We equip press shops and assembly plants with driverless transport, and each plant orders a few vehicles cut to its own layout. We need a driverless straddle stacker: a floor vehicle that finds its own way, drives up to a heavy rack, die or fixture, lifts it on two forks, carries it and sets it down at another height. Fitters move these loads today by forklift, in aisles that people share. We expect to build 12 a year.

Each load has a flat underside and stands on a pedestal 450 mm wide, which the vehicle must straddle. Loads are easily scratched underneath. Floors are indoor concrete with worn joints, at 5 to 40 °C. Charging plates already lie in the floor: 28 mm high, 48 V, 150 A.

A raised load must stay up if power is lost or part of the lifting drive fails. A dead vehicle must be towable, and its load lowered, without its own battery. Plant fitters do the repairs with a hoist and hand tools. ISO 3691-4 applies.

The maker is a special-vehicle builder, with machining, moulding, casting, sheet work, printing, welding, painting and electronics available in house or from regional suppliers, and the usual trade in hydraulics, chains, drives and bearings.

| Target | Value |
|---|---|
| Payload | 2,000 kg |
| Lift travel | 1,200 mm, laden in 15 s at most |
| Lowest load underside | 550 mm above floor |
| Load base | 1,250 mm along the forks, 1,200 mm across |
| Laden travel | at least 0.8 m/s; 3 % gradient |
| Floor step under one wheel | 5 mm |
| Turning circle | 6 m |
| Length, width, height (forks raised) | 3,400, 1,900, 2,800 mm at most |
| Own mass | 3,000 kg at most |
| Running time | 8 h, short charging stops allowed |
| Set-down accuracy | 10 mm |

---

**Where the load stands between the wheels**

The payload weighs 19.6 kN, and its base puts its centre at least 625 mm out along the forks. A counterbalanced truck would carry that about 0.93 m ahead of its front axle. At the 3,000 kg limit its own centre must then lie 0.62 m behind the axle merely to balance, and that axle carries all 5 t. The pedestal has to be straddled anyway, so I run two legs under the forks and keep the load inside the wheelbase.

The drive wheels stand 2,060 mm from the leg wheels, and the load's centre is 1,766 mm back from the drive wheels. The legs therefore take 86 % of the payload. With the vehicle's own share that is about 11 kN a leg. I design for 14 kN, which covers a load some 200 mm off centre.

**Fitting legs, forks and load under 550 mm**

The legs are 200 mm square tubes with 8 mm walls. At the root, 14 kN × 1.78 m gives 25 kN m, under 70 MPa. They leave 534 mm between them, and 514 mm where the stub axles show, for the 450 mm pedestal.

One wheel per leg would have to carry 14 kN, more than a 200 × 80 wheel's 1,300 kg rating. Two wheels on a rocker carry 7 kN each and share a floor step. The rocker turns on a 70 mm stub axle outside the beam, stressed to 68 MPa at the beam's face (14 kN × 163 mm). Scrubbing in a turn on the spot bends it crosswise too (4.9 kN × 300 mm), which makes about 81 MPa.

The forks are welded boxes, deep at the heel and thin at the tip. Lowered, their rubber pads lie at 496 mm. The tip blocks pass under the load at 524 mm.

**Two steered drive wheels on a worn floor**

A single drive wheel would carry about 22 kN laden. Two carry 11 kN each, within the 15.7 kN rating of a 250 × 90 wheel, and leave the middle free for the battery. Each is a complete unit: wheel, hub reducer and motor under a turret on a crossed roller bearing.

- Traction: 4.5 t on 3 % with 2 % rolling resistance needs 2.2 kN, or 138 N m a wheel. The motor gives 4.8 × 40 × 0.94 = 180 N m.
- Steering: scrubbing at standstill takes 11 kN × 0.7 × 45 mm, about 350 N m. The motor gives 2.4 × 250 × 0.85 = 510 N m.

The leg wheels do not steer, so on the spot the vehicle turns about the point between them. That asks for 74° of steering; the units turn 95° each way.

Two drive wheels and two rockers make four supports, and a rigid frame would lift one of them off an uneven floor. Each unit therefore hangs on a pivot 235 mm behind its axis, under two springs of 94 N/mm. The wheel drops 6 mm and rises 8 mm from its empty position, to rubber stops. The pivot lies near axle height, so that braking tilts the unit by less than a degree.

**Raising 25 kN and keeping it there**

Payload, carriage and forks come to about 25 kN. A chain over a 100 mm sprocket would put 1,250 N m on its shaft, and a brake at the load would have to hold that. A hydraulic ram brings oil and slow sinking. A ball screw of 10 mm lead needs only 25 kN × 10 mm / 2π = 40 N m, so a 100 N m spring-applied brake fits directly on the screw.

The motor drives it at 5:1 through a planetary gearbox and a spur pair: 11.1 N m × 5 × 2π / 10 mm at 84 % gives 29 kN, at 100 mm/s. The motor has its own brake, and a safety nut hangs under the ball nut. The screw hangs from a double-row bearing in the column head; its foot bearing slides as the screw stretches.

The nut carries the carriage through a spherical washer, so the column's errors do not bend the screw. If the forks come down on something, the carriage lifts off the nut and a switch stops the lift after 1.5 mm.

The carriage runs on four rollers, 720 mm apart in height. The payload gives 19.6 × 1.51 / 0.72 / 2 = 21 kN on each, and the carriage's weight brings that to about 23 kN, against 34 kN rated. Beyond each end of travel a switch trips at 6 mm, buffers touch at 20 mm and steel would meet at 35 mm.

**Hanging the forks**

Forks welded to the carriage would be simpler, but a bent one would scrap the whole. Mine hang on a 60 mm shaft, bear on the carriage at the heel and are locked by bolts. Under half the payload the heel pushes with about 14.6 kN (9.8 × 1.195 / 0.80). Together that makes 17.6 kN on the shaft, 209 mm outside the carriage arm: 174 MPa, hence tempered 42CrMo4.

In the fork's straight shank the bending stress is only about 26 MPa. At the edges of the heel's bends I estimate 135 MPa, still to be tested. The front plate's bends there have a 100 mm radius, and the butt welds lie clear of them.

**Making twelve a year**

No piece repays a mould or a die. The structure is laser-cut and folded plate with sawn sections, in S355 where it carries and S235 elsewhere, welded and painted. This asks for flat blanks and open corners. Welding distorts, so bearing seats and bores are finished afterwards. Where a frame is too large for the mill, at the column head and the suspension pivots, picked shims take up the error; they also fill what is left beside the leg wheels. The four faceted corner housings are sintered in PA12. Motors, reducers, bearings, screw, wheels and battery are bought.

**Seeing, stopping and power**

Two safety scanners sit at diagonally opposite corners, each with about 275° of view, and together they cover all sides. The navigation computer also uses their data to find its position. The safety controller removes motor torque and cuts the brakes' supply, so the brakes close.

A 48 V, 300 Ah battery stands on roller tracks between the drive units and draws out through the front doors. Two brushes under the base meet the floor plate. The skirts clear the floor by 45 mm; at 36 mm they would strike the plate, 28 mm high, when the drive units reach their stops and the front sinks 9 mm.

The traction cables go up through the hollow steering axes and twist over a free metre. A hanging loop in a 20 mm plastic hose serves the forks, and the cables of the scanner and lamps at the leg tips run inside the legs. For rescue, an outside 24 V battery feeds a switch that frees the wheels, or opens both lift brakes while the shorted motor slows the load.

**Assembly and repair**

Chassis and column are welded and painted first. Rockers slide onto their axles. Drive units are built on the bench and lowered through the deck; skirts and leg covers follow. Screw and carriage enter the column from above, then come head, gears, forks, cabinet, battery, doors, cap and hood. A drive unit comes out upwards on lifting eyes, once the covers, the backplate above it and its springs are off and its two pivot pins are drawn.

**Check against the brief**

- Payload: met by calculation for a centred load, 29 kN of lift for 25 needed. A load well off centre can bring a carriage roller up to its rating; how far off it may stand has to be worked out before release, and a proof load is still due.
- Lift: met, 1,200 mm in about 12 s.
- Load underside and base: met, with 26 mm over the tip blocks and 1,397 mm between the stop blocks. The forks are 1,126 mm across. The load rests on 10 mm rubber pads; whether they mark it is to be tested.
- Pedestal: met, 32 mm free each side.
- Travel: met, 0.98 m/s and 3 %.
- Floor step: to be tested. Laden, the springs sink 2.3 mm, which leaves 5.9 mm of rise; a load well off centre, or hard driving or braking, can use up that margin, and the unit then touches its rubber stop.
- Turning circle: met, 5.1 m.
- Size: met, 3,087 × 1,699 mm, and 2,512 mm with forks raised.
- Mass: about 2,500 kg by estimate; to be weighed.
- Running time: to be tested. At an estimated mean of 1.8 kW, 8 h takes 14.4 kWh, the whole battery, so the charging stops are needed.
- Set-down accuracy and ISO 3691-4: to be tested.
- 5 to 40 °C: not shown; how warm cabinet, motors and battery get at 40 °C has to be worked out, then measured.
- Load stays up: met for loss of power, motor, gears or ball nut. Screw, its lock nut and the head bearing are single and rely on margin; the bearing is rated at 113 kN. For these three the brief is not met: before release the carriage needs a safety gear that grips the column when it sinks faster than the drive lowers it. Its grip and the jolt on the column have to be worked out, and it takes room beside the rollers. The model doesn't have it yet.
- Rescue: lowering is provided; the sinking speed is to be tested. Towing isn't shown: the drive wheels stand centred under their steering axes, so once freed they don't swing into line by themselves. A means of turning them straight without the vehicle's battery has to be added. With broken gears the shorted motor slows nothing, and only that safety gear would catch the load.
- Charging plate: met by calculation. Laden, the skirts pass the charging plate by about 14 mm, and by less under hard braking. With the drive units on their stops the front sinks 9 mm, and the skirts, then at 36 mm, still clear the plate by 8 mm. The gap that this leaves at people's toes has to be checked.

I accept some weak spots. Leg wheels scrub in tight turns. Ring gear and turret plate are reamed together and must be replaced as a pair. Fork spacing is fixed.

design.py (build123d, millimetres) builds the pieces and their assembly, and ends with product, the parts list, where each made piece names the folder of its shop programs. Its other words: bodies: what moves as one, the first standing still; joins: how the copies of a body hold; joints: a tree, each at 0 in the pose drawn; stops: copies that meet at the end of a range; loops: pins that close a linkage; couples: gears, screws, belts and cables; rolls: how it runs on the floor; springs: their two ends; cables: drawn only; order: each copy with the way it comes from, and how far; show: about six seconds of the product at work; along: threaded on before the wire is fixed; carries: the load of its use; yearly: how many are made in a year; spec: the ratings, loads, sizes and flows of such a product; drives: what moves each axis; tools: tool points with their payload; tolerances: datums, sizes and fits that matter, by piece. Part 1 of 7:

FILE: design.py
"""Straddle lift AGV: welded chassis and column, two sprung steer-drive units, ball screw lift, two padded forks.

x runs across the doors, y toward the fork tips, z up. Handed sizes are those of the right side (x > 0).
An outline is a list of corners; a third number is the corner's radius, or on a turned profile its chamfer.
"""

import math
from functools import cache

from build123d import *


SIDES = (1, -1)
UP, DOWN, RIGHT, LEFT, FORE, AFT = (0, 0, 1), (0, 0, -1), (1, 0, 0), (-1, 0, 0), (0, -1, 0), (0, 1, 0)
PITCH = {3: 0.5, 4: 0.7, 5: 0.8, 6: 1, 8: 1.25, 10: 1.5, 12: 1.75, 16: 2}
CLEAR = {3: 3.4, 4: 4.5, 5: 5.5, 6: 6.6, 8: 9, 10: 11, 12: 13.5, 16: 17.5}
SIN45 = math.sqrt(0.5)

# ---- Base
DECK_TOP, DECK_T = 307, 20
DECK_UNDER = DECK_TOP - DECK_T
BASE_X, BASE_FRONT, BASE_CORNER = 765, 56, 113
BASE_UNDER, APRON_T, APRON_LOW = 66, 8, 45
ARCH_X, ARCH_Y, ARCH_TOP = 230, 280, 165  # wheel bay opening behind the skirts
CORNER_A, CORNER_B = (BASE_X - BASE_CORNER, BASE_FRONT), (BASE_X, BASE_FRONT + BASE_CORNER)
CORNER_MID = (BASE_X - BASE_CORNER / 2, BASE_FRONT + BASE_CORNER / 2)
BROW_X, BROW_Y, BROW_T, BROW_LOW = 570, 25, 10, 264
LEDGE_X, LEDGE_Y, LEDGE_T = 560, 26, 20
WALL_T, BAY_WALL_X, CROSS_WALL_Y = 12, 303, 600
LEG_ROOT = CROSS_WALL_Y + WALL_T
DECK_SIDE_END = LEG_ROOT + 6
CORNER_WAY, LEG_WAY, WAY_D = (685, 140), (465, 540), 24  # cable holes in the deck
CHARGE_X, CHARGE_WAYS = 362, [(110, 180), (150, 225)]  # one hole for each pole in the bay wall, and in the deck beside the battery
GUSSET, APRON_HOLE = 150, (578, 278)
TOW_HOLE, NOSE_SLING_HOLE, MAST_SLING_HOLE = (30, [(100, 105)]), (26, [(390, 2770)]), (32, [(476, 2370)])  # for shackles: in the bay walls, leg noses and mast cheeks
LEG_VENT_Z = 240
CHARGER_Y, CHARGER_Z, CHARGER_PITCH = 200, 115, 120  # the brushes hang 20 above the floor, for a plate 28 high that passes under the skirts

# ---- Skirts and rails
SKIRT_T, SKIRT_LOW, SKIRT_TOP = 3, 60, 197
SKIRT_FRONT = [(200, SKIRT_TOP), (42, 109), (42, 55), (74, APRON_LOW), (345, APRON_LOW), (448, SKIRT_LOW)]  # clears a charging plate even with the drive units on their stops
SKIRT_SIDE = [(354, SKIRT_LOW), (387, 92), (387, 150), (299, SKIRT_TOP)]
SKIRT_FRONT_SCREWS = [(56, 62), (56, 101), (204, 184)]
SKIRT_SIDE_SCREWS = [(297, 184), (375, 142), (375, 97)]
SKIRT_NOTCH = (60, 104)  # half width and floor: the left skirt comes off round the scanner's guard
SKIRT_DIP, SKIRT_DIP_FROM, SKIRT_DROP = 14, 600, 30  # the right one dips behind the lamp housing; each is let down, and drawn out under its housing
RAIL_D, RAIL_WALL, RAIL_Y, RAIL_Z = 30, 2, -28, 226
RAIL_KNEE_X, RAIL_END_X, RAIL_ANGLE = 185, 591, 40
RAIL_BOLT_X, STAY_BOLT_X, RAIL_PLATE_T = 86, 439, 8
BRACKET_X, BRACKET_W, BRACKET_Y, BRACKET_FACE = 110, 110, 21, 30
RAIL_FOOT_Y = BRACKET_Y - RAIL_PLATE_T
KNEE_LENGTH = (RAIL_FOOT_Y - RAIL_Y) / math.sin(math.radians(RAIL_ANGLE))

# ---- Legs
BEAM, BEAM_WALL, BEAM_R, BEAM_X = 200, 8, 16, 367
BEAM_IN, BEAM_OUT, BEAM_Z = BEAM_X - BEAM / 2, BEAM_X + BEAM / 2, DECK_UNDER - BEAM / 2
BEAM_END, BEAM_CAP_T, LEG_NOSE_T = 2730, 6, 20  # beyond the beam only a top plate runs on, so that the scanner sees across the legs' ends
SPINE_X, SPINE_W, SPINE_T, SPINE_FROM, SPINE_TO = 312, 80, 30, 1690, 2850  # it begins where the lowered blade clears it
SPINE_BOLTS = [2830 - 180 * k for k in range(7)]
SHELL_T, SHELL_TOP, SHELL_END, SHELL_LAP = 6, 285, 1920, 1985
BULKHEAD_T, COVER_T, COVER_TOP, COVER_END = 20, 3, 287, 2704
COVER_CREASE, COVER_EAVE, COVER_R = 680, 266, 20
TIP_WALL_Y = COVER_END - COVER_T - BULKHEAD_T
COVER_SIDE = [(2704, 199), (2704, 71), (2626, 51), (2030, 51), (1962, 60), (1930, 97), (1930, 183), (1965, 222)]
COVER_SIDE_SCREWS = [(1952, 184), (1952, 101)]
COVER_TOP_SCREWS, COVER_END_SCREWS, COVER_END_Z = (485, 638), (495, 565), 255
LEG_CABLE = (612, 236)
TIP_CORNER, TIP_DECK_T = (695, 2752), 10

# ---- Leg wheels
ROCKER_Y, ROCKER_Z, ROCKER_ARM, ROCKER_T, ROCKER_R, ROCKER_SWING = 2390, 145, 150, 15, 62, 4
LEG_WHEEL_X, LEG_WHEEL_D, LEG_WHEEL_W, LEG_WHEEL_GAP, AXLE_SHIM = 630, 200, 80, 5, 1  # the shims are picked to fill the rocker as welded
ROCKER_HALF = LEG_WHEEL_W / 2 + LEG_WHEEL_GAP + ROCKER_T
HUB_HALF, HUB_D, HUB_SHOULDER_D, BUSH_FLANGE = ROCKER_HALF + 6, 90, 100, 3
STUB_D, JOURNAL_D, STUB_FILLET, BUSH_D, BUSH_FLANGE_D, AXLE_D = 70, 60, 2.5, 68, 82, 35
STUB_FROM = BEAM_IN - 10
STUB_SHOULDER = LEG_WHEEL_X - HUB_HALF - BUSH_FLANGE - 0.3 - STUB_FROM
STUB_LENGTH = LEG_WHEEL_X + HUB_HALF + BUSH_FLANGE + 0.3 - STUB_FROM
AXLE_HALF = ROCKER_HALF - 1.5
ROCKER_STOP_HALF, ROCKER_STOP_T, ROCKER_STOP_END = 60, 50, LEG_WHEEL_X - LEG_WHEEL_W / 2 - 4
ROCKER_STOP_Z = ROCKER_Z + (ROCKER_R + ROCKER_STOP_HALF * math.sin(math.radians(ROCKER_SWING))) / math.cos(math.radians(ROCKER_SWING))
WHEEL_BEARING = (AXLE_D, 80, 21)  # 6307, static rating 19.3 kN: twice the load in a laden pivot turn
WASHER_T, PIN_WASHER_T, STUB_HOLE = 5, 3, STUB_D + 0.1
STUB_PROFILE = [(0, 0), (STUB_D / 2, 0, 1), (STUB_D / 2, STUB_SHOULDER, 0.3), (JOURNAL_D / 2 - 0.03, STUB_SHOULDER), (JOURNAL_D / 2 - 0.03, STUB_LENGTH, 1), (0, STUB_LENGTH)]
ROCKER_HUB_END = [(HUB_SHOULDER_D / 2, ROCKER_HALF - ROCKER_T), (HUB_D / 2 - 0.2, ROCKER_HALF - ROCKER_T), (HUB_D / 2 - 0.2, HUB_HALF, 1), (BUSH_D / 2, HUB_HALF, 1)]  # its shoulders space the plates
ROCKER_HUB_PROFILE = [*[(r, -z, *edge) for r, z, *edge in ROCKER_HUB_END[::-1]], *ROCKER_HUB_END]
BUSH_BORE = JOURNAL_D + 0.04  # the press fit closes it by 0.03, which leaves 0.07 of play
ROCKER_BUSH_PROFILE = [(BUSH_BORE / 2, -40, 0.5), (BUSH_D / 2 + 0.02, -40, 1), (BUSH_D / 2 + 0.02, 0), (BUSH_FLANGE_D / 2, 0), (BUSH_FLANGE_D / 2, BUSH_FLANGE), (BUSH_BORE / 2, BUSH_FLANGE, 1.6)]
AXLE_PROFILE = [(0, -AXLE_HALF), (AXLE_D / 2 - 0.02, -AXLE_HALF, 1), (AXLE_D / 2 - 0.02, AXLE_HALF, 1), (0, AXLE_HALF)]
SPACER_D, SPACER_WALL, SPACER_LENGTH = 45, 4.5, LEG_WHEEL_W - 2 * WHEEL_BEARING[2]

# ---- Steer-drive units. Sizes are from the steering axis, with -x toward the middle of the vehicle.
STEER_X, STEER_Y, STEER_RANGE = 575, 330, 95
WHEEL_D, WHEEL_W, HUB_RATIO = 250, 90, 40
AXLE_Z = WHEEL_D / 2
CHEEK_FACE, CHEEK_T, CHEEK_R = -50, 25, 88
HUB_SCREWS = [(73 * math.cos(math.radians(a + b)), 73 * math.sin(math.radians(a + b))) for a in range(0, 360, 90) for b in (-15, 15)]
WHEEL_CIRCLE, WHEEL_WEB = 156, (41, 56)
GROUND_OFF = 0.5  # from a welded plate, to leave a flat seat
TURRET_TOP, TURRET_T, TURRET_R = 281, 25 - GROUND_OFF, 118
TURRET_Z = TURRET_TOP - TURRET_T
TURRET_SLOT, TURRET_FLOOR = 36, 4  # the motor cable's channel; its floor keeps the cable off the tyre
TURRET_WAY = (-106, 34)
TRACTION_CABLE, CLIP_Z, CLIP_REACH, CLIP_BAND = 18, 1250, 21, (15, 2)  # the cable twists freely over 1 m, from the king bush to a clip on the front post
DOWEL, SPOT_FACE = 10, 1
LUG_R, LUG_W, STOP_R, STOP_ANGLE, STOP_D = 152, 30, 146, 111, 25  # the lug meets a pin at 100 degrees
MODULE, BACKLASH, RING_TEETH, PINION_TEETH, STEER_BOX_RATIO = 3, 0.08, 85, 17, 50
STEER_CENTRES = MODULE * (RING_TEETH + PINION_TEETH) / 2
RING_Z, RING_H, RING_FLOOR, RING_BORE, PINION_H = TURRET_TOP, 28, 6, 100, 25
SLEW = (90, 210, 25)  # crossed roller bearing CRBF9025AT
SLEW_Z, SLEW_INNER_CIRCLE, SLEW_OUTER_CIRCLE, SLEW_SCREWS, SLEW_SINK = RING_Z + RING_FLOOR, 112, 187, 12, 12
KING_Z, KING_FLANGE, KING_SPIGOT, KING_BORE, KING_SEAT = SLEW_Z + SLEW[2], 16, 18, 60, 140
SWING_Z, SWING_T, SWING_RANGE = KING_Z + KING_FLANGE - SPOT_FACE, 20, (-1.5, 2)  # the wheel drops 6 and rises 8 to rubber stops, from where the empty vehicle stands
LIFTING_THREADS = [(-50, 85), (-50, -85)]
SWING_TOP = SWING_Z + SWING_T
ENCODER_ANGLE, ENCODER_PILOT, ENCODER_CIRCLE, ENCODER_SHAFT, ENCODER_PINION_H, ENCODER_HUB = 180 - 9 * 360 / RING_TEETH, 36, 48, 10, 12, (24, 28)
ENCODER_PINION_Z = RING_Z + RING_H - ENCODER_PINION_H - 2
ENCODER_SET_Z = ENCODER_PINION_H + 15
ENCODER_AT = (STEER_CENTRES * math.cos(math.radians(ENCODER_ANGLE)), STEER_CENTRES * math.sin(math.radians(ENCODER_ANGLE)))
STOP_PINS = [(STOP_R * math.cos(math.radians(STOP_ANGLE)), s * STOP_R * math.sin(math.radians(STOP_ANGLE))) for s in SIDES]
# The pivot lies near the axle's height, so that braking and traction turn the unit by less than a degree.
PIVOT_Y, PIVOT_Z, PIVOT_D, PIVOT_BUSH_D, PIVOT_R, PIVOT_LUG_T = 235, 155, 20, 23, 28, 25
PIVOT_X, PIVOT_SPAN, PIVOT_FLANGE, PIVOT_SHIM = -32, 304, 1.5, 3  # the shims are picked to leave 0.2 of play at each lug as welded
PIVOT_HALF = PIVOT_SPAN / 2 + PIVOT_FLANGE + 0.2 + PIVOT_SHIM  # to the inner faces of the pivot blocks
PIVOT_BLOCK, PIVOT_BOLT_Z, PIVOT_PIN_LENGTH = (40, 60, 94), 32, 70
PIVOT_BLOCK_FRONT = CROSS_WALL_Y - PIVOT_BLOCK[1] - STEER_Y - PIVOT_Y
LUG_ROOT, LUG_KNEE_Z = (130, 215), 260  # along the swing plate, and where a lug turns away from the traction motor's sweep
SPRING_X, SPRING_Y, SPRING_PITCH = -40, -188, 130
SPRINGS_AT = [(SPRING_X + s * SPRING_PITCH / 2, SPRING_Y) for s in (-1, 1)]
SPRING_D, SPRING_WIRE, SPRING_COILS, SPRING_FITTED, SPRING_FREE = 72, 11, 7, 135, 160  # 94 N/mm: a pair bears the empty wheel's 9.4 kN at its fitted length
SPRING_TOP, CAP_D, CAP_T, CAP_SPIGOT, SLEEVE_D, SLEEVE_WALL = SWING_TOP + SPRING_FITTED, 76, 10, 12, 25, 4
SLEEVE_LENGTH = SPRING_TOP - CAP_SPIGOT - DECK_TOP
GUIDE_D, GUIDE_WALL, GUIDE_H, BRIDGE_W, BRIDGE_T = 48, 2, SWING_T + 15, 60, 10
BUFFER_D, BUFFER_H = 50, 40
BUMP_AT, DROOP_PAD, DROOP_PAD_Y = (SPRING_X, SPRING_Y - 10), (60, 50, 8), -200
BUMP_RISE = (PIVOT_Y - BUMP_AT[1] + STOP_D / 2) * math.sin(math.radians(SWING_RANGE[1]))
BUMP_H = round(PIVOT_Z - SWING_TOP + (SPRING_TOP + CAP_T - BUFFER_H - PIVOT_Z - BUMP_RISE) / math.cos(math.radians(SWING_RANGE[1])), 1)
SWING_OUTLINE = [(-205, -55, 15), (-152, -238, 25), (72, -238, 25), (130, -50, 40), (130, 222, 8), (85, 222, 8), (85, 165, 15), (-149, 165, 15), (-149, 222, 8), (-194, 222, 8), (-194, 60, 10), (-205, 48, 10)]
DECK_OPENING = [(-256, -42, 6), (-232, -42), (-226, -58, 5), (-190, -58, 10), (-90, -156, 20), (85, -156, 20), (160, -45, 20), (160, 30, 20), (126, 100, 20), (126, 267, 4), (89, 267, 4), (89, 160, 20),
                (-153, 160, 20), (-153, 267, 4), (-190, 267, 4), (-190, 58, 10), (-226, 58, 5), (-232, 42), (-256, 42, 6)]
RING_PROFILE = [(RING_BORE / 2, 0, 1), (MODULE * (RING_TEETH + 2) / 2, 0, 1), (MODULE * (RING_TEETH + 2) / 2, RING_H, 1), (SLEW[1] / 2, RING_H, 1), (SLEW[1] / 2, RING_FLOOR), (82, RING_FLOOR), (82, RING_FLOOR - 2), (RING_BORE / 2, RING_FLOOR - 2, 1)]
KING_PROFILE = [(KING_BORE / 2, -14, 3), (SLEW[0] / 2 - 0.01, -14, 1), (SLEW[0] / 2 - 0.01, 0), (68, 0), (68, KING_FLANGE), (SLEW[0] / 2 - 0.05, KING_FLANGE), (SLEW[0] / 2 - 0.05, KING_FLANGE + KING_SPIGOT, 1), (KING_BORE / 2, KING_FLANGE + KING_SPIGOT, 3)]
PIVOT_BUSH_PROFILE = [(PIVOT_D / 2 + 0.01, -20, 0.3), (PIVOT_BUSH_D / 2 + 0.02, -20, 0.6), (PIVOT_BUSH_D / 2 + 0.02, 0), (15, 0), (15, PIVOT_FLANGE), (PIVOT_D / 2 + 0.01, PIVOT_FLANGE, 0.5)]  # ISO 3547, its bore as fitted
PIVOT_PIN_PROFILE = [(0, PIVOT_BLOCK[0] - PIVOT_PIN_LENGTH), (PIVOT_D / 2 - 0.02, PIVOT_BLOCK[0] - PIVOT_PIN_LENGTH, 1), (PIVOT_D / 2 - 0.02, PIVOT_BLOCK[0], 1), (0, PIVOT_BLOCK[0])]
SPRING_CAP_PROFILE = [(CLEAR[16] / 2, -CAP_SPIGOT), (GUIDE_D / 2, -CAP_SPIGOT, 1), (GUIDE_D / 2, 0), (CAP_D / 2, 0), (CAP_D / 2, CAP_T, 1), (CLEAR[16] / 2, CAP_T)]
STOP_LENGTH = SWING_TOP - TURRET_Z - 2

# ---- Servomotors and planetary gearboxes, catalogue sizes
SERVO = {
    "steering": dict(flange=80, pilot=70, circle=90, screw=5, shaft=19, out=35, body=76, stator=100, brake=35, encoder=25),
    "traction": dict(flange=110, pilot=95, circle=130, screw=8, shaft=19, out=40, body=104, stator=118, brake=32, encoder=22),
    "lift": dict(flange=130, pilot=110, circle=145, screw=8, shaft=22, out=50, body=126, stator=200, brake=45, encoder=28),
}
GEARBOX = {
    "steering": dict(flange=90, pilot=80, circle=100, screw=6, shaft=22, key=6, keyway=2.8, shoulder=38, seat=PINION_H, end=8, body=80, length=118, turn=45),
    "lift": dict(flange=120, pilot=110, circle=130, screw=8, shaft=32, key=10, keyway=3.3, shoulder=55, seat=25, end=12, body=115, length=125, turn=0),
}
SERVO_FLANGE_T, GEARBOX_FLANGE_T, INPUT_D, SUN_D, MOTOR_KEY, MOTOR_KEYWAY, PLUG = 12, 14, 36, 16, 6, 2.8, (30, 36)
SET_SCREW, SET_SCREW_Z = (5, 6), 30  # locks a reducer's input on the motor's shaft, so far from the motor's flange

# ---- Column
MAST_X, MAST_T, MAST_FRONT, MAST_BACK, MAST_TOP = 311, 12, 436, 690, 2417
MAST_TOE = (44, 200)  # each cheek's foot runs out forward, to spread its pull on the deck
CHANNEL_W, CHANNEL_H, CHANNEL_WALL = 174, 65, 25  # rolled mast section for 123 rollers, with even walls
TRACK_Y, MAST_H = MAST_BACK - CHANNEL_W / 2, MAST_TOP - DECK_TOP
WEB_Y, WEB_T = 500, 5
STRIP_X, STRIP_T, STRIP_LIP, STRIP_H = (262, 380), 3, 18, MAST_H - 4
STRIP_SCREWS = [DECK_TOP + MAST_H / 2 + 450 * k for k in range(-2, 3)]
HEAD_Z, HEAD_T, DOUBLER_T, HEAD_DOWEL = 2230, 25 - GROUND_OFF, 25, 8
LEDGE_BLOCK, HEAD_BOLT_PITCH, HEAD_SHIM = (40, 80, 100), 48, (36, 32, 3)  # a shim at each bolt is picked, in steps of 0.1, to set the head square to the channels
LEDGE_TOP = HEAD_Z - HEAD_SHIM[2]
LEDGE_AT = (MAST_X - LEDGE_BLOCK[0] / 2, MAST_FRONT + LEDGE_BLOCK[1] / 2)
HEAD_TOP, DOUBLER_TOP, GEARBOX_RECESS, GEARBOX_HOLE = HEAD_Z + HEAD_T, HEAD_Z + HEAD_T + DOUBLER_T, 5, 50
STROKE, SCREW_Y, SCREW_D, LEAD = 1200, 590, 63, 10
LIMIT_RUN, BUFFER_RUN, STEEL_RUN = 6, 20, 35  # beyond each end of the stroke: the switch trips, the buffers touch, steel would meet; a stop from full speed takes 15
LIFT_WHEEL_TEETH, LIFT_PINION_TEETH, LIFT_BOX_RATIO = 60, 48, 4
LIFT_MOTOR_Y = SCREW_Y - MODULE * (LIFT_WHEEL_TEETH + LIFT_PINION_TEETH) / 2
LIFT_GEAR_Z, LIFT_GEAR_H = HEAD_Z + GEARBOX["lift"]["shoulder"], GEARBOX["lift"]["seat"]
RING_GRIP = 0.024  # of an outer ring in an N6 seat
THRUST_BEARING, FOOT_BEARING = (50, 110, 54), (40, 80, 18)  # ZKLN50110-2RS and 6208-2RS
THRUST_D, THRUST_FLANGE_D, THRUST_FLANGE, THRUST_FLOOR, THRUST_MOUTH, THRUST_CIRCLE, THRUST_CAP_T = 130, 176, 13, 8, 94, 154, 10
THRUST_Z, THRUST_LOW, THRUST_SPOT = HEAD_TOP - SPOT_FACE, THRUST_FLANGE - THRUST_BEARING[2], THRUST_FLANGE_D + 4
THRUST_TOP = THRUST_Z + THRUST_FLANGE
SCREW_END_D, SCREW_KEY, SCREW_KEYWAY = 40, 12, 3.3
FOOT_CIRCLE, FOOT_FLANGE, FOOT_BEARING_Z = 116, 12, DECK_TOP + 8
THRUST_SEAT, FOOT_SEAT, FOOT_H = THRUST_BEARING[1] / 2 + 0.01, FOOT_BEARING[1] / 2 + 0.015, 32  # the cap clamps the one outer ring; the other slides as the screw stretches
THRUST_PROFILE = [(THRUST_MOUTH / 2, THRUST_LOW - THRUST_FLOOR, 1), (THRUST_D / 2 - 0.05, THRUST_LOW - THRUST_FLOOR, 1), (THRUST_D / 2 - 0.05, 0), (THRUST_FLANGE_D / 2, 0), (THRUST_FLANGE_D / 2, THRUST_FLANGE, 1),
                  (THRUST_SEAT, THRUST_FLANGE, 1), (THRUST_SEAT, THRUST_LOW), (THRUST_MOUTH / 2, THRUST_LOW)]
FOOT_PROFILE = [(36, 0), (69, 0), (69, FOOT_FLANGE, 1), (48, FOOT_FLANGE), (48, FOOT_H, 1), (FOOT_SEAT, FOOT_H, 1), (FOOT_SEAT, 5), (36, 5)]
# The lift gears run in 0.8 litres of semi-fluid grease, in a case that stands on the head with flange sealant.
CASE_HALF, CASE_Y, CASE_H, CASE_ROOF = 115, (339, 699), 58, 12
CASE_ROOM = [(97, 349, 70), (97, 687, 90), (-97, 687, 90), (-97, 349, 70)]
CASE_TOP, CASE_NIPPLE, CASE_LEVEL = DOUBLER_TOP + CASE_H, (-15, 12), (15, 22)  # x and height, in the back wall
WHEEL_BOSS, CASE_SEAL = (60, 30), (60, 80, 8)  # the lift wheel's boss runs in a shaft seal DIN 3760
SCREW_BRAKE, BRAKE_CIRCLE, BRAKE_GRIP, BRAKE_HUB = (168, 78), 145, 58, (60, 30)
BRAKE_HUB_Z = LIFT_GEAR_Z + LIFT_GEAR_H + WHEEL_BOSS[1]
# A spiral spring cover stands on each side of the nut, its wide end up, between a spigot and a cup.
SPIRAL, SPIRAL_SECTION, SPIRAL_SEAT_T, SPIRAL_RING_BORE, SPIRAL_SOCKET = (75, 120), 1350, 4, 69, 7  # the section of all its turns: 45 of strip 100 x 0.3
LOW_BUFFER_Y, TOP_BUFFER = 745, (125, 640)
LIMIT_X, WIRE_BOX, LOOP_X, LOOP_Z, LOOP_END_Y, LOOP_LOW = TOP_BUFFER[0], (140, 640), -170, 1600, 705, 650
LOCK_NUT_W, KEYWAY_R = 14, 0.5

# ---- Carriage
ARM_X, ARM_T, ARM_BACK, ARM_LOW = 205, 20, 545, DECK_TOP + STEEL_RUN
ROLLER_Z, ROLLER_D, ROLLER_SEAT, ROLLER_RING, ROLLER_PILOT, ROLLER_FLANGE, ROLLER_BOLTS = (405, 1125), 123, 80, (19, 55), 60, (110, 16), 80
ROLLER_PLAY = CHANNEL_W - 2 * CHANNEL_WALL - ROLLER_D
ROLLERS_AT = [(TRACK_Y + way * ROLLER_PLAY / 2, z) for way, z in zip((-1, 1), ROLLER_Z)]  # the forks' weight presses each on one flange
PLATE_X, PLATE_T, PLATE_Z = 465, 20, (440, 1190)
HEEL_BAR_Z, HEEL_BAR_T, HEEL_BAR_W = 445, 25, 60
RIB_Y, RIB_H, BEARER_X, BEARER_H, BEARER_FROM = 660, 120, 116, 60, 530  # under the nut shelf
SHELF_T, SHELF_BACK, SHELF_HOLE = 25, 520, 80
HORN_H, HORN_Y, FLAG_H = 110, (560, 690), 25  # two horns on the shelf meet the top buffers, and leave room for the closed spiral cover; a horn's nose trips the limit switches
HORN_TOP = HEAD_Z - BUFFER_H - BUFFER_RUN - STROKE
SHELF_Z = HORN_TOP - HORN_H - SHELF_T
# The nut floats: the shelf bears on it through a greased spherical washer, which tilts and slides, and two rubber bushes take its torque.
BALL_WASHER, BALL_WASHER_R, CONE_SEAT = (66, 120, 31), 95, (75, 116, 22)  # bore, outside and height in all; the cone's two diameters and height
NUT_PLATE, NUT_RECESS, NUT_BUSH, NUT_BUSH_X = (224, 130, 25), 3, (16, 32, 3), 82  # a bush's sleeve, its outside, and how far the sleeve stands out
# Forks that are lowered onto something lift off the nut: after 1.5 a switch stops the lift, and after 3 the nut plate lands on two keepers.
KEEPER, LIFT_OFF_AT, LIFT_OFF_GAP = (32, 56, 15), (-85, 632), 2.5
WASHER_Z = SHELF_Z - BALL_WASHER[2]
NUT_Z = WASHER_Z + NUT_RECESS - NUT_PLATE[2]
NUT_SPACER = SHELF_Z - NUT_Z - NUT_PLATE[2] - NUT_BUSH[2]
NUT_D, NUT_FLANGE, NUT_FLANGE_T, NUT_CIRCLE = 90, 125, 18, 108  # DIN 69051
NUT_HOLES = [(NUT_CIRCLE / 2 * math.cos(math.radians(a + b)), NUT_CIRCLE / 2 * math.sin(math.radians(a + b))) for a in (0, 180) for b in (-45, -15, 15, 45)]
NUT_END, SAFETY_NUT, NUT_COUPLING = -115, (86, 55), [(38, 0), (38, 10), (41, 10), (41, 16)]  # the safety nut hangs by a collar in the ball nut's end
SHAFT_D, SHAFT_HALF, COLLAR_W = 60, 550, 25
SHAFT_R, SHAFT_TAPER = SHAFT_D / 2 - 0.05, (0.4, 8)  # each end is ground to a lead-in
SHAFT_PROFILE = [(0, -SHAFT_HALF), (SHAFT_R - SHAFT_TAPER[0], -SHAFT_HALF), (SHAFT_R, SHAFT_TAPER[1] - SHAFT_HALF), (SHAFT_R, SHAFT_HALF - SHAFT_TAPER[1]), (SHAFT_R - SHAFT_TAPER[0], SHAFT_HALF), (0, SHAFT_HALF)]
LEAD_IN = 1.5
COLLAR_PROFILE = [(SHAFT_D / 2, 0, 1), (45, 0, 1), (45, COLLAR_W, 1), (SHAFT_D / 2, COLLAR_W, 1)]
FORK_LOCKS, FORK_WAY, ARM_WAY_Y = (490, 1140), 1020, 725  # heights, in the middle of a fork; the leads cross behind the strips' lips

# ---- Forks. Across a fork, sizes are from its middle.
FORK_X, FORK_HALF, BLADE_T, SHANK_T = 434, 126, 8, 10
BLADE_IN, SHANK_IN = FORK_HALF - BLADE_T, FORK_HALF - BLADE_T - SHANK_T
FORK_TOP, FORK_TIP, FORK_HEEL, FORK_KINK, FORK_TAPER, FORK_LAP = 486, 3030, 1145, 2523, 140, 1330
BELLY_FROM, BELLY_TO, BELLY_T = (1274, 342), (2990, 423), 6
SHANK_BACK = [(807, 1196), (807, 434), (907, 336), (FORK_LAP, 345)]
HEEL_R, HEEL_BUTT = 100, 1250  # the shank's front and sides are rounded at both ends of the heel's slope; the front is butt-welded to the blade's top clear of the bend
SHANK_FRONT = [(913, 1186), (913, 1114), (963, 1029), (963, 678), (FORK_HEEL + 3, FORK_TOP), (HEEL_BUTT, FORK_TOP)]
HEAD_GUSSET = (32, 40)  # under the head, in each side of the shank
BLADE_ROOT = [(FORK_HEEL, FORK_TOP), (FORK_HEEL, 471), (995, 380), (995, 338), BELLY_FROM]
BLADE_STRIP, BLADE_STRIP_T = [BELLY_FROM, BELLY_TO, (3004, 446), (1312, 376), (1274, 354)], 3
HEAD_BACK, HEAD_FRONT, HEAD_HIGH, HEAD_CHIN, HEAD_NAPE = 819, 952, 1300, 1190, 1218
SHAFT_AT, HEAD_HOLE, EYE_T, HEAD_SHELL_T = (901, 1251), 36, 25, 4
FORK_HEAD = [(HEAD_BACK, HEAD_NAPE), (SHANK_FRONT[0][0], HEAD_CHIN), (HEAD_FRONT, HEAD_CHIN), (HEAD_FRONT, HEAD_HIGH, 6), (HEAD_BACK, HEAD_HIGH, 6)]
PLATE_Y = SHANK_BACK[0][0] - PLATE_T
PAD_T, PAD_HALF, PAD_FROM, PAD_TO = 10, 124, 1398, 2795
HEEL_L, HEEL_H, HEEL_BEVEL, HEEL_SCREWS = 104, 60, 41, [(-70, -78), (70, -78)]
TIP_BLOCK_L, TIP_BLOCK_H, TIP_BLOCK_BEVEL, TIP_SCREWS = 207, 38, 9, [(68, 50), (68, 155)]
NOSE_Y, NOSE_X, NOSE_Z = 2978, 66, 454  # plate and sensor inside the tip
LOAD_SENSOR_Z, SENSOR_COVER, SENSOR_SCREW_X = 750, (80, 36, 4), 28  # each sensor comes out on its cover, with its plug

# ---- Cabinet
SHEET_T, SHEET_R = 2, 2
CAB_X, CAB_FLAT, CAB_BACK, CAB_TOP = 785, 682, 436, 1958
CAB_CORNER = CAB_X - CAB_FLAT
DOOR_TOP, DOOR_LOW, DOOR_BEVEL_Z, DOOR_BEVEL, DOOR_GAP = 1900, 313, 337, 13, 2
RECESS_X, RECESS_SLOPE_X, RECESS_Y = 93, 130, 17
SIDE_FRONT, SIDE_TOP, SIDE_KNEE, SIDE_LOW, SIDE_TUCK = 108, 1927, 360, 311, 21
CAP_FRONT, CAP_BACK, CAP_X, CAP_FLAT, CAP_CORNER_Y = 48, 365, 752, 660, 113.7
CAP_EAVE, CAP_SIDE_EAVE, CAP_BACK_EAVE = 1904, 1929, 1919
BAY_TOP, BAY_SLOPE, BAY_LIP, BACK_IN, WELD_ROOM = 481, 44, 520, MAST_X + MAST_T + 2, 12
HOOD_X, HOOD_FLAT, HOOD_FRONT, HOOD_LOW, HOOD_BROW, HOOD_TOP = MAST_X + MAST_T + SHEET_T, 211, 314, 1925, 2314, 2425
HOOD_CREST = (242, 376)
HOOD_SCREWS = [(470, 1985), (535, 1985)]
TUBE, TUBE_WALL, TUBE_R, FOOT_T, FOOT_SCREWS = 40, 3, 5, 8, (42, 74)  # cabinet frame
POST_X, INNER_POST_X, FRONT_POST_Y, REAR_POST_Y, ROOF_TUBE_Y, ROOF_TUBE_X = 740, 353, 145, CAB_BACK - SHEET_T - TUBE / 2, 290, 742
POST_LOW, POST_TOP = DECK_TOP + FOOT_T, CAB_TOP - SHEET_T - TUBE
BACK_SCREWS, BAY_SCREW_Z, CLEAT_Z, CAP_SCREWS = (570, 990, 1410, 1830), 504, (760, 1560), (-650, 0, 650)
HINGE_AT, HINGE_Z, HINGE_T, HINGE_PIN, DOOR_SWING = (762, 96), (480, 1120, 1760), 8, 8, 100
HINGE_PIN_PROFILE = [(0, -2 * HINGE_T - 1.5), (HINGE_PIN / 2 + 0.015, -2 * HINGE_T - 1.5, 0.6), (HINGE_PIN / 2 + 0.015, 0), (6.5, 0), (6.5, 3, 0.6), (0, 3)]
STAY_ON_DOOR, STAY_ON_FRAME, STAY_W, STAY_T, STAY_PIN, STAY_PLAY = (550, 50), (380, FRONT_POST_Y), 25, 5, 10, 1  # a slotted stay stops each door, 138 from its hinge
STAY_POST_D, STAY_LUG_W, STAY_LUG_T = 25, 40, 10
LOCK_X, LOCK_Y, LOCK_PITCH, LOCK_HALF, LOCK_SLOT_Z = 52, 47, 64, 22, 27  # at the foot and the head of each door
DOOR_RELEASE = (660, 610)  # a key on each back panel pulls the Bowden cables to that door's locks
STRIKER, STRIKER_FOOT, STRIKER_T = (22, 22), (72, 6), 8
DOOR_TUBE, DOOR_TUBE_WALL, DOOR_TUBE_R, STILE_X, STILE_Z = 30, 2, 4, (150, 655), (345, 1890)  # a frame behind each door
RIVET_NUT, CLINCH = {6: (9, 16), 12: (16, 32)}, {4: (5.4, 7.9), 5: (6.4, 8.7)}  # hole and length; hole and body

# ---- Door pods and controls
POD_H, PANEL_T, INSET_T = 25, 2, 1
POD_FACE = [(319, 1600), (235, 1550), (235, 1010), (400, 1010), (585, 1115), (585, 1600)]
POD_SPREAD = [23, 24, 35, 21, 20, 16]
POD_SCREWS = [(571, 1586), (249, 1540), (571, 1126), (249, 1025)]
PANEL_OUTLINE = [(332, 1578, 6), (266, 1538, 6), (266, 1440, 6), (300, 1376, 6), (529, 1376, 6), (552, 1392, 6), (552, 1566, 6), (535, 1578, 6)]
PANEL_SCREWS = [(540, 1560), (277, 1532), (277, 1443), (307, 1387), (520, 1387), (541, 1399)]
PANEL_WINDOW = [(335, 1564, 5), (290, 1543, 5), (290, 1398, 5), (527, 1398, 5), (527, 1564, 5)]
VENT_X, VENT_Z, VENT_FIRST, VENT_PITCH, VENT_COUNT, VENT_ANGLE, VENT_W = (272, 549), (1048, 1355), 1256, 20.5, 13, 29.6, 7
VENT_HOLES = [(437, 1361), (557, 1361), (557, 1161), (349, 1040), (262, 1040), (262, 1260)]
FILTER_OUTLINE, FILTER_T = [(256, 1034), (350, 1034), (563, 1155), (563, 1368), (256, 1368)], 10
GASKET_W, GASKET_H = 15, 20  # squeezed to 13 against the mat, it leads the fan's air through it
FAN_AT, FAN, FAN_PITCH, FAN_DEPTH = (410, 1215), 120, 105, 25
SCREEN_AT, SCREEN, SCREEN_BEZEL, SCREEN_CUT, SCREEN_SCREWS = (399, 1474), (208, 124), 12, (176, 104), (194, 106)
BUTTON_HOLE = 22.3  # IEC 60947-5-1
CONTROLS = {"key": (343, 1538), "reset": (343, 1486), "stop": (343, 1432), "network": (500, 1541), "usb": (500, 1481), "pendant": (500, 1418)}
INSET_OUTLINE = [(60, 1291, 3), (75, 1291, 3), (125, 1372, 3), (125, 1436, 3), (60, 1410, 3)]
SIDE_STOP, BACK_STOP = (90, 1387), (640, 1400)
ANTENNA_AT = (-500, 217)  # on the cap, behind its front edge

# ---- Corner housings. x points out along the corner's diagonal, y across it.
LAMP_NOSE, LAMP_SIDE_NOSE, LAMP_WING, LAMP_TOP, LAMP_CREASE = (121, 45), (121, 25), 160, 305, 268  # it stands further off the front than off the side
LAMP_WINDOW = [(14, 255, 2), (40, 183, 2), (88, 183, 2), (140, 255, 2)]
LAMP_SIDE_WINDOW = [(15, 255, 2), (42, 183, 2), (64, 183, 2), (131, 255, 2)]
NOSE, NOSE_HALF, HOLLOW, HOLLOW_TOP = (176, 33), 136, (102, 80), 262
NOSE_WINDOW = [(6, 264, 2), (33, 198, 2), (84, 198, 2), (124, 264, 2)]
TIP_DROP, TIP_TOP, LID_Z, LID_T = 6, 290, 280, 2
LID_OUTLINE, LID_SCREWS = [(-28, -34, 3), (-14, -52, 3), (38, -52, 3), (60, -26, 3), (60, 26, 3), (38, 52, 3), (-14, 52, 3), (-28, 34, 3)], [(-16, 34), (48, 22), (-16, -34), (48, -22)]
WINDOW_T, POCKET_DEPTH, LAMP_BOARD, LAMP_HOLES, LAMP_BOARD_AT = 3, 14, (56, 26), (-23, 23), (65, -22)
HOUSING_SCREWS = [(-45, 274), (45, 274)]
NOSE_SCREWS, NOSE_PAD_T = [(-20, 263), (20, 263)], 10  # the scanner housing is screwed on from outside, through its nose
NOSE_SLEEVE = (9, 13, 1.5)  # outside, flange and its thickness: a steel sleeve takes each screw's preload
GUARD_T, GUARD_BACK, GUARD_LOW, GUARD_TOP, GUARD_HALF, GUARD_NOSE = 4, 4, 110, 250, 54, 172
GUARD_CHEEK = [(50, 132), (50, 174), (64, 188), (70, 188), (70, 218), (56, 230), (GUARD_BACK, 230)]
GUARD_SCREWS, GUARD_WAY = [(-34, 238), (34, 238)], (0, 234)
SCANNER_X, SCANNER_D, SCANNER_Z, SCANNER_SCREWS = 110, 92, (122, 172, 222), [(24, 205), (50, 205)]

# ---- Battery and electrics
BATTERY, BATTERY_Y, TRAY_T, TRAY_H, TIE_X, TIE_Y = (560, 390, 560), 290, 3, 90, 294, 250
RUNNER, RUNNER_X, RUNNER_WALL, RUNNER_ROLLER, RUNNER_PITCH = (50, 380, 50), 200, 4, 40, 55  # two roller tracks; they carry the battery out over the lower door locks
BATTERY_FRONT, PLUG_H = BATTERY_Y - BATTERY[1] / 2, 40
TRAY_PLAY, TRAY_PAD, STOP_GAP = 3, (500, 30, 6), 8  # a screw in each stop crosses the gap, and presses a battery of 386 to 394 against the pad
RUNNER_FRONT, TRAY_BACK = BATTERY_FRONT - STOP_GAP, BATTERY_FRONT + BATTERY[1] + TRAY_PAD[2]
RUNNER_SCREWS, STOP_PLATE, STOP_PLATE_SCREWS, PRESSURE_Z = (85, 305), (50, 84, 12), [(-12, 22), (12, 22)], 66  # from a track's front end
BATTERY_Z = DECK_TOP + TRAY_T + RUNNER[2]
BATTERY_TOP = BATTERY_Z + BATTERY[2]
CLAMP_T, LIFTING_EYE_X, LIFTING_EYE_T, LIFTING_EYE_Y = 10, 260, 10, -5
BACKPLATE_T, BACKPLATE_Z, BACKPLATE_SCREWS = 3, (700, 1860), (730, 1280, 1830)
BACKPLATE_Y = REAR_POST_Y - TUBE / 2 - BACKPLATE_T
GEAR = {  # width, height and depth of each unit, and where its copies stand on a backplate
    "drive": ((60, 190, 130), [(403 + 70 * k, 1590) for k in range(5)]),
    "resistor": ((280, 50, 40), [(543, 1790)]),
    "bus": ((340, 50, 50), [(543, 1270)]),
    "contactor": ((75, 90, 85), [(420, 1060), (525, 1060)]),
    "converter": ((90, 160, 60), [(650, 1060)]),
    "fuse": ((50, 110, 55), [(420, 840)]),
    "isolator": ((80, 90, 85), [(525, 840)]),
    "tap": ((36, 70, 45), [(590, 840)]),
    "precharge": ((70, 80, 40), [(650, 840)]),
    "relay": ((70, 70, 60), [(440, 1395), (520, 1395)]),
    "inlet": ((50, 70, 50), [(590, 1395)]),
    "rescue": ((64, 70, 80), [(692, 1395)]),
    "computer": ((240, 150, 65), [(-543, 1700)]),
    "beeper": ((60, 60, 40), [(-660, 1160)]),
}
GEAR_TAB, GEAR_TAB_T = 10, 3
DIN_RAILS, DIN_LENGTH, DIN_SCREWS = [(-543, 1430), (-470, 1160)], (330, 200), 20  # EN 60715, 35 x 7.5
MODULES = {"plc": ((130, 100, 75), (-615, 1430)), "safety": ((130, 100, 110), (-470, 1430)),
           "switch": ((55, 120, 95), (-535, 1160)), "wireless": ((45, 110, 90), (-475, 1160)), "monitor": ((55, 110, 100), (-415, 1160))}
BOARD, BOARD_T, BOARD_AT, BOARD_HOLES, BOARD_POST = (150, 90), 1.6, (-543, 900), (140, 80), 12
BOARD_INLET, BOARD_OUTLETS = (-56, 0), [(x, y) for y in (32, -32) for x in (-30, -4, 22, 48)]


# ======================================================================== Features

def outline(corners):
    """A sketch through corners (x, y) or (x, y, radius)."""
    area = sum(a[0] * b[1] - a[1] * b[0] for a, b in zip(corners, [*corners[1:], corners[0]]))
    with BuildSketch() as sketch:
        Polygon(*[c[:2] for c in (corners if area > 0 else corners[::-1])], align=None)
        for x, y, radius in (c for c in corners if len(c) > 2):
            fillet(sketch.vertices().sort_by_distance((x, y, 0))[0], radius)
    return sketch.sketch


def box(x0, x1, y0, y1, radius=0):
    return [(x, y, radius) if radius else (x, y) for x, y in ((x0, y0), (x1, y0), (x1, y1), (x0, y1))]


def centred(width, height, radius=0, at=(0, 0)):
    return box(at[0] - width / 2, at[0] + width / 2, at[1] - height / 2, at[1] + height / 2, radius)


def mirrored(corners):
    return [(-c[0], *c[1:]) for c in corners]


def symmetric(half):
    return [*half, *mirrored(half)[::-1]]


def circle_of(diameter, count, start=45, at=(0, 0)):
    turns = [math.radians(start + 360 * k / count) for k in range(count)]
    return [(at[0] + diameter / 2 * math.cos(a), at[1] + diameter / 2 * math.sin(a)) for a in turns]


def slab(corners, z0, z1, plane=Plane.XY, mode=Mode.ADD):
    """Extrudes an outline from z0 to z1 above a plane."""
    extrude(plane.offset(z0) * outline(corners), amount=z1 - z0, dir=plane.z_dir, mode=mode)


def cut(corners, z0, z1, plane=Plane.XY):
    slab(corners, z0, z1, plane, Mode.SUBTRACT)


def rounds(diameter, z0, z1, points=((0, 0),), plane=Plane.XY, mode=Mode.ADD):
    """Extrudes a circle at each point from z0 to z1 above a plane."""
    with BuildSketch(plane.offset(z0)) as sketch:
        with Locations(*[tuple(p) for p in points]):
            Circle(diameter / 2)
    extrude(sketch.sketch, amount=z1 - z0, dir=plane.z_dir, mode=mode)


def holes(diameter, z0, z1, points=((0, 0),), plane=Plane.XY):
    rounds(diameter, z0, z1, points, plane, Mode.SUBTRACT)


def blind_thread(size, face, depth, points=((0, 0),), plane=Plane.XY):
    """A tapped hole from z = face to z = face + depth, drilled three pitches deeper."""
    holes(size, face, face + depth, points, plane)
    holes(size - PITCH[size], face, face + depth + math.copysign(3 * PITCH[size], depth), points, plane)


def countersunk(size, top, points):
    """Through holes for ISO 10642 screws."""
    with Locations(*[(x, y, top) for x, y in points]):
        CounterSinkHole(CLEAR[size] / 2, 1.12 * size, counter_sink_angle=90)


def lead_in(part, diameter):
    """Chamfers both mouths of each bore of this diameter."""
    chamfer([edge for edge in part.edges().filter_by(GeomType.CIRCLE) if edge.is_closed and abs(2 * edge.radius - diameter) < 0.01], LEAD_IN)


def chamfered(profile):
    """The corners of a turned profile (radius, z), with its chamfers drawn out."""
    corners = []
    for before, corner, after in zip([profile[-1], *profile], profile, [*profile[1:], profile[0]]):
        for other in (before, after) if len(corner) > 2 else ():
            part = corner[2] / math.dist(corner[:2], other[:2])
            corners.append((corner[0] + (other[0] - corner[0]) * part, corner[1] + (other[1] - corner[1]) * part))
        corners += [corner] * (len(corner) == 2)
    return corners


def turned(profile, mode=Mode.ADD):
    revolve(Plane.XZ * outline(chamfered(profile)), Axis.Z, mode=mode)


def gear_profile(teeth, bore, height, boss=None):
    """boss: its diameter and height."""
    tip = MODULE * (teeth + 2) / 2
    top = [(boss[0] / 2, height), (boss[0] / 2, height + boss[1], 1), (bore / 2, height + boss[1], 0.5)] if boss else [(bore / 2, height, 0.5)]
    return [(bore / 2, 0, 0.5), (tip, 0, 1), (tip, height, 1), *top]


def tooth_gaps(teeth, height):
    """Cuts involute teeth of 20 degrees into a blank; a tooth stands on +x."""
    pitch_r = MODULE * teeth / 2
    base_r, root_r, out_r = pitch_r * math.cos(math.radians(20)), pitch_r - 1.25 * MODULE, pitch_r + 1.2 * MODULE
    involute = lambda r: math.tan(a := math.acos(min(base_r / r, 1))) - a
    half_gap = lambda r: math.pi / (2 * teeth) + BACKLASH / (2 * pitch_r) + involute(r) - involute(pitch_r)
    point = lambda r, side: (r * math.cos(half_gap(r)), side * r * math.sin(half_gap(r)))
    foot_r = max(base_r, root_r + 0.25 * MODULE)
    with BuildSketch() as gap:
        with BuildLine():
            for side in SIDES:
                ThreePointArc(point(foot_r, side), point((foot_r + out_r) / 2, side), point(out_r, side))
                Line(point(root_r, side), point(foot_r, side))
            Line(point(root_r, 1), point(root_r, -1))
            Line(point(out_r, 1), point(out_r, -1))
        make_face()
    extrude([gap.face().rotate(Axis.Z, 360 * (k + 0.5) / teeth) for k in range(teeth)], amount=height, dir=(0, 0, 1), mode=Mode.SUBTRACT)

def folded(thickness, radius, outside, facets, welded_to=(), radii={}):
    """Adds a folded sheet, given by the corners of its facets on one face.

    outside: the way that this face of the first facet looks. Each further facet begins with the two ends of its bend.
    Facets that meet without a bend, or meet those of welded_to, are set back to an open corner.
    Bends get a relief at both ends. radii: the inner radius of single facets' bends, by their number.
    """
    facets = [[Vector(*p) for p in facet] for facet in facets]
    edges = lambda facet: list(zip(facet, [*facet[1:], facet[0]]))
    area = lambda facet: sum((a.cross(b) for a, b in edges(facet)), Vector()).normalized()
    on_edge = lambda p, a, b: (p - a).length + (p - b).length - (b - a).length < 1e-4
    patch = lambda a, b, way, depth: Face(Wire.make_polygon([a - way * 0.5, b - way * 0.5, b + way * depth, a + way * depth]))
    normals, bends, trims = [area(facets[0]) * math.copysign(1, area(facets[0]).dot(Vector(*outside)))], [], [[] for _ in facets]
    for k, facet in enumerate(facets[1:], 1):
        a, b = facet[:2]
        parent, p, q = next((i, p, q) for i in range(k) for p, q in edges(facets[i]) if on_edge((a + b) / 2, p, q))
        along, into_parent = (b - a).normalized(), area(facets[parent]).cross(q - p).normalized()
        into_child = area(facet).cross(along).normalized()
        angle = math.atan2(into_child.dot(normals[parent]), -into_child.dot(into_parent))
        normals.append(normals[parent] * math.cos(angle) + into_parent * math.sin(angle))
        facet[:] = [p - normals[k] * normals[k].dot(p - a) for p in facet]
        face_r = radii.get(k, radius) + thickness * (angle < 0)
        bends.append((parent, k, a, b, along, into_parent, into_child, angle, face_r, face_r * math.tan(abs(angle) / 2)))
    solids = []
    for parent, k, a, b, along, into_parent, into_child, angle, face_r, setback in bends:
        ends = []
        for end, inward in ((a, along), (b, -along)):
            others = [other[9] for other in bends if other[1] != k and min((end - other[2]).length, (end - other[3]).length) < 0.01]
            others += [0 for facet in welded_to for p in facet if (end - Vector(*p)).length < 0.01]
            ends.append(end + inward * (max(setback, *others) + thickness if others else 0))
            for i, way in ((parent, into_parent), (k, into_child)):
                trims[i].append(patch(ends[-1], end - inward * thickness, way, setback + thickness / 2))
        trims[parent].append(patch(a, b, into_parent, setback))
        trims[k].append(patch(a, b, into_child, setback))
        p, q, n = ends[0] + into_parent * setback, ends[1] + into_parent * setback, normals[parent]
        section = Face(Wire.make_polygon([p, q, q - n * thickness, p - n * thickness]))
        solids.append(Solid.revolve(section, math.degrees(abs(angle)), Axis(p + n * math.copysign(face_r, angle), n.cross(into_parent) * math.copysign(1, angle))))
    neighbours = facets + [[Vector(*p) for p in facet] for facet in welded_to]
    for k, facet in enumerate(facets):
        joined = {k} | {bend[0] + bend[1] - k for bend in bends if k in bend[:2]}
        for a, b in edges(facet):
            for i, other in enumerate(neighbours):
                if i not in joined and any((p + q - a - b).length < 0.6 for p, q in edges(other)):
                    corner = math.acos(min(abs(area(other).dot(normals[k])), 1))
                    along, gap = (b - a).normalized(), 0.3 if i < len(facets) else 0.02
                    trims[k].append(patch(a - along * 20, b + along * 20, area(facet).cross(along), thickness * math.tan(corner / 2) + gap))
        face = Face(Wire.make_polygon(facet))
        for trim in trims[k]:
            face = max(Compound(face.cut(trim).faces()).faces(), key=lambda f: f.area)
        solids.append(Solid.extrude(face, -normals[k] * thickness))
    add(solids[0].fuse(*solids[1:], tol=1e-4).clean())


def strip_facets(points, x0, x1):
    """Facets of a strip from x0 to x1 that runs through points (y, z)."""
    return [[(x0, *p), (x1, *p), (x1, *q), (x0, *q)] for p, q in zip(points, points[1:])]


def plain_plate(corners, thickness, *bores):
    """A flat plate with through holes, each given as (diameter, points)."""
    with BuildPart() as part:
        slab(corners, 0, thickness)
        for diameter, points in bores:
            holes(diameter, 0, thickness, points)
    return part.part


def plain_ring(bore, outside, height):
    with BuildPart() as part:
        rounds(outside, 0, height)
        holes(bore, 0, height)
    return part.part


def plain_turning(profile):
    with BuildPart() as part:
        turned(profile)
    return part.part


def left_hand(right):
    with BuildPart() as part:
        add(right)
        mirror(about=Plane.YZ, mode=Mode.REPLACE)
    return part.part


FRONT = Plane.XZ  # sketches in (x, z); its z is -y
SIDE = Plane.YZ  # sketches in (y, z); its z is x


def corner_plane(side):
    """The apron's corner face: sketches across it and in z; its z points outward."""
    return Plane((side * CORNER_MID[0], CORNER_MID[1], 0), x_dir=(1, side, 0), z_dir=(side, -1, 0))


def door_corner_plane():
    return Plane((CAB_FLAT, 0, 0), x_dir=(1, 1, 0), z_dir=(1, -1, 0))


def at_steering(points):
    return [(STEER_X + p[0], STEER_Y + p[1], *p[2:]) for p in points]


def both_sides(points):
    return [*points, *mirrored(points)]


POST_FEET = [(POST_X, FRONT_POST_Y), (POST_X, REAR_POST_Y), (INNER_POST_X, REAR_POST_Y)]
FOOT_BOLTS = both_sides([(x, y + d) for x, y in POST_FEET for d in FOOT_SCREWS])
LOCK_SCREWS = both_sides([(LOCK_X + s * LOCK_PITCH / 2, LOCK_Y) for s in SIDES])
KING_SCREWS = circle_of(SLEW_INNER_CIRCLE, SLEW_SCREWS, 0)
RING_HOLES = circle_of(SLEW_OUTER_CIRCLE, SLEW_SCREWS, 180)
RING_SCREWS = RING_HOLES[1:]  # the first hole lies over the cable way
RING_DOWELS = circle_of(SLEW_OUTER_CIRCLE, 2, 105)  # reamed through ring gear and turret plate while they are screwed together; the two stay a pair
CHARGE_HOLES = [(CHARGE_X, y) for y, _ in CHARGE_WAYS]
RUNNER_BOLTS = both_sides([(RUNNER_X, RUNNER_FRONT + y) for y in RUNNER_SCREWS])
SENSOR_SCREWS = both_sides([(SENSOR_SCREW_X, 0)])
WIRE_BOX_SCREWS = [(WIRE_BOX[0] + 42 * s, WIRE_BOX[1]) for s in SIDES]
PIVOT_BOLTS = both_sides([(STEER_X + PIVOT_X + a * (PIVOT_HALF + PIVOT_BLOCK[0] / 2), PIVOT_Z + b * PIVOT_BOLT_Z) for a in SIDES for b in SIDES])


# ======================================================================== Chassis

@cache
def make_deck():
    half = [(BROW_X, BROW_Y + BROW_T), (BROW_X, BASE_FRONT), CORNER_A, CORNER_B, (BASE_X, DECK_SIDE_END), (BEAM_OUT, DECK_SIDE_END, 10), (BEAM_OUT, LEG_ROOT + BEAM, 20)]
    with BuildPart() as part:
        slab(symmetric(half), 0, DECK_T)
        for opening in (at_steering(DECK_OPENING), mirrored(at_steering(DECK_OPENING))):  # the drive units drop in here
            cut(opening, 0, DECK_T)
        holes(WAY_D, 0, DECK_T, [*both_sides([CORNER_WAY, LEG_WAY]), *CHARGE_HOLES])
        holes(16, 0, DECK_T, both_sides(at_steering(SPRINGS_AT)))
        holes(10, 0, DECK_T, [*circle_of(FOOT_CIRCLE, 4, at=(0, SCREW_Y)), *both_sides([(ARM_X + ARM_T / 2, LOW_BUFFER_Y), (TIE_X, TIE_Y)])])
        holes(8, 0, DECK_T, FOOT_BOLTS + RUNNER_BOLTS)
        holes(6, 0, DECK_T, LOCK_SCREWS + WIRE_BOX_SCREWS)
    return part.part


@cache
def make_apron():
    (ax, ay), (bx, by) = CORNER_A, CORNER_B
    front = [(x, ay, z) for x, z in symmetric([(ARCH_X, APRON_LOW), (ARCH_X + 30, ARCH_TOP), (ax, ARCH_TOP), (ax, DECK_UNDER)])]
    corners = [[(s * ax, ay, ARCH_TOP), (s * ax, ay, DECK_UNDER), (s * bx, by, DECK_UNDER), (s * bx, by, ARCH_TOP)] for s in SIDES]
    side = [(by, ARCH_TOP), (by, DECK_UNDER), (LEG_ROOT, DECK_UNDER), (LEG_ROOT, BASE_UNDER), (ARCH_Y, BASE_UNDER), (ARCH_Y - 30, ARCH_TOP)]
    with BuildPart() as part:
        folded(APRON_T, 10, (0, -1, 0), [front, *corners, *[[(s * bx, y, z) for y, z in side] for s in SIDES]])
        holes(6, -ay - APRON_T, -ay, both_sides(SKIRT_FRONT_SCREWS), FRONT)
        holes(CLEAR[12], -ay - APRON_T, -ay, both_sides([(STAY_BOLT_X, RAIL_Z)]), FRONT)
        holes(6, -bx, bx, SKIRT_SIDE_SCREWS, SIDE)
        holes(7, -bx, bx, [APRON_HOLE], SIDE)
        for s in SIDES:
            holes(WAY_D, -APRON_T, 0, [GUARD_WAY], corner_plane(s))
        holes(CLEAR[6], -APRON_T, 0, HOUSING_SCREWS, corner_plane(1))
        holes(6, -APRON_T, 0, NOSE_SCREWS, corner_plane(-1))
        holes(8, -APRON_T, 0, GUARD_SCREWS, corner_plane(-1))
    return part.part


@cache
def make_brow():
    return plain_plate(box(-BROW_X, BROW_X, BROW_LOW, DECK_TOP), BROW_T)


@cache
def make_ledge():
    with BuildPart() as part:
        Box(2 * LEDGE_X, BASE_FRONT - LEDGE_Y, LEDGE_T)
    return part.part


@cache
def make_rail_bracket():
    """Hangs from z = 0, its back on y = 0."""
    depth = BASE_FRONT - BRACKET_Y
    with BuildPart() as part:
        slab([(0, 0), (-depth, 0), (-depth, -BRACKET_FACE), (0, -BRACKET_FACE - depth)], -BRACKET_W / 2, BRACKET_W / 2, SIDE)
        holes(12, 0, depth, both_sides([(BRACKET_X - RAIL_BOLT_X, RAIL_Z - BROW_LOW + LEDGE_T)]), FRONT)
    return part.part


@cache
def make_bay_wall():
    charger = [(CHARGER_Y + s * CHARGER_PITCH / 2, CHARGER_Z) for s in SIDES]
    return plain_plate(box(BASE_FRONT + APRON_T, CROSS_WALL_Y, BASE_UNDER, DECK_UNDER), WALL_T, (8, charger), (WAY_D, CHARGE_WAYS), TOW_HOLE)


@cache
def make_root_gusset():
    """Lies in the plane of a leg's lower flange, and leads its pull into the bay wall; the same plate is the pad for a jack under each leg shell. The origin is in the walls' corner."""
    with BuildPart() as part:
        slab([(15, 0), (GUSSET, 0), (GUSSET, -10), (10, -GUSSET), (0, -GUSSET), (0, -15)], -WALL_T / 2, WALL_T / 2)
    return part.part


@cache
def make_cross_wall():
    half = BASE_X - APRON_T
    return plain_plate(box(-half, half, BASE_UNDER, DECK_UNDER), WALL_T, (WAY_D, both_sides([LEG_CABLE, (BEAM_X, LEG_VENT_Z)])), (12, PIVOT_BOLTS))


def box_section(size, wall, radius, z0, z1):
    slab(centred(size, size, radius), z0, z1)
    cut(centred(size - 2 * wall, size - 2 * wall, radius - wall), z0, z1)


@cache
def make_cross_beam():
    with BuildPart() as part:
        box_section(BEAM, BEAM_WALL, BEAM_R, -BEAM_IN, BEAM_IN)
        holes(12, BEAM / 2 - BEAM_WALL, BEAM / 2, plane=FRONT)  # vent
    return part.part


@cache
def make_right_leg_beam():
    """Along z from the cross wall; x points outward, y down."""
    with BuildPart() as part:
        box_section(BEAM, BEAM_WALL, BEAM_R, 0, BEAM_END - LEG_ROOT)
        holes(STUB_HOLE, -BEAM, BEAM, [(BEAM_Z - ROCKER_Z, ROCKER_Y - LEG_ROOT)], SIDE)
        holes(RIVET_NUT[12][0], BEAM / 2 - BEAM_WALL, BEAM / 2, [(SPINE_X - BEAM_X, y - LEG_ROOT) for y in SPINE_BOLTS[1:]], FRONT)
    return part.part


@cache
def make_left_leg_beam():
    return left_hand(make_right_leg_beam())


@cache
def make_beam_cap():
    return plain_plate(centred(BEAM - BEAM_WALL, BEAM - BEAM_WALL, BEAM_R), BEAM_CAP_T)


@cache
def make_leg_nose():
    root = BEAM_END + BEAM_CAP_T
    return plain_plate([(BEAM_IN, root), (BEAM_OUT, root), (BEAM_OUT, root + 6), (BEAM_IN, root + 6 + BEAM, 8)], LEG_NOSE_T, (12, [(SPINE_X, SPINE_BOLTS[0])]), NOSE_SLING_HOLE)


@cache
def make_spine():
    """Along y from its root, on z = 0."""
    return plain_plate(box(-SPINE_W / 2, SPINE_W / 2, 0, SPINE_TO - SPINE_FROM), SPINE_T, (CLEAR[12], [(0, y - SPINE_FROM) for y in SPINE_BOLTS]))
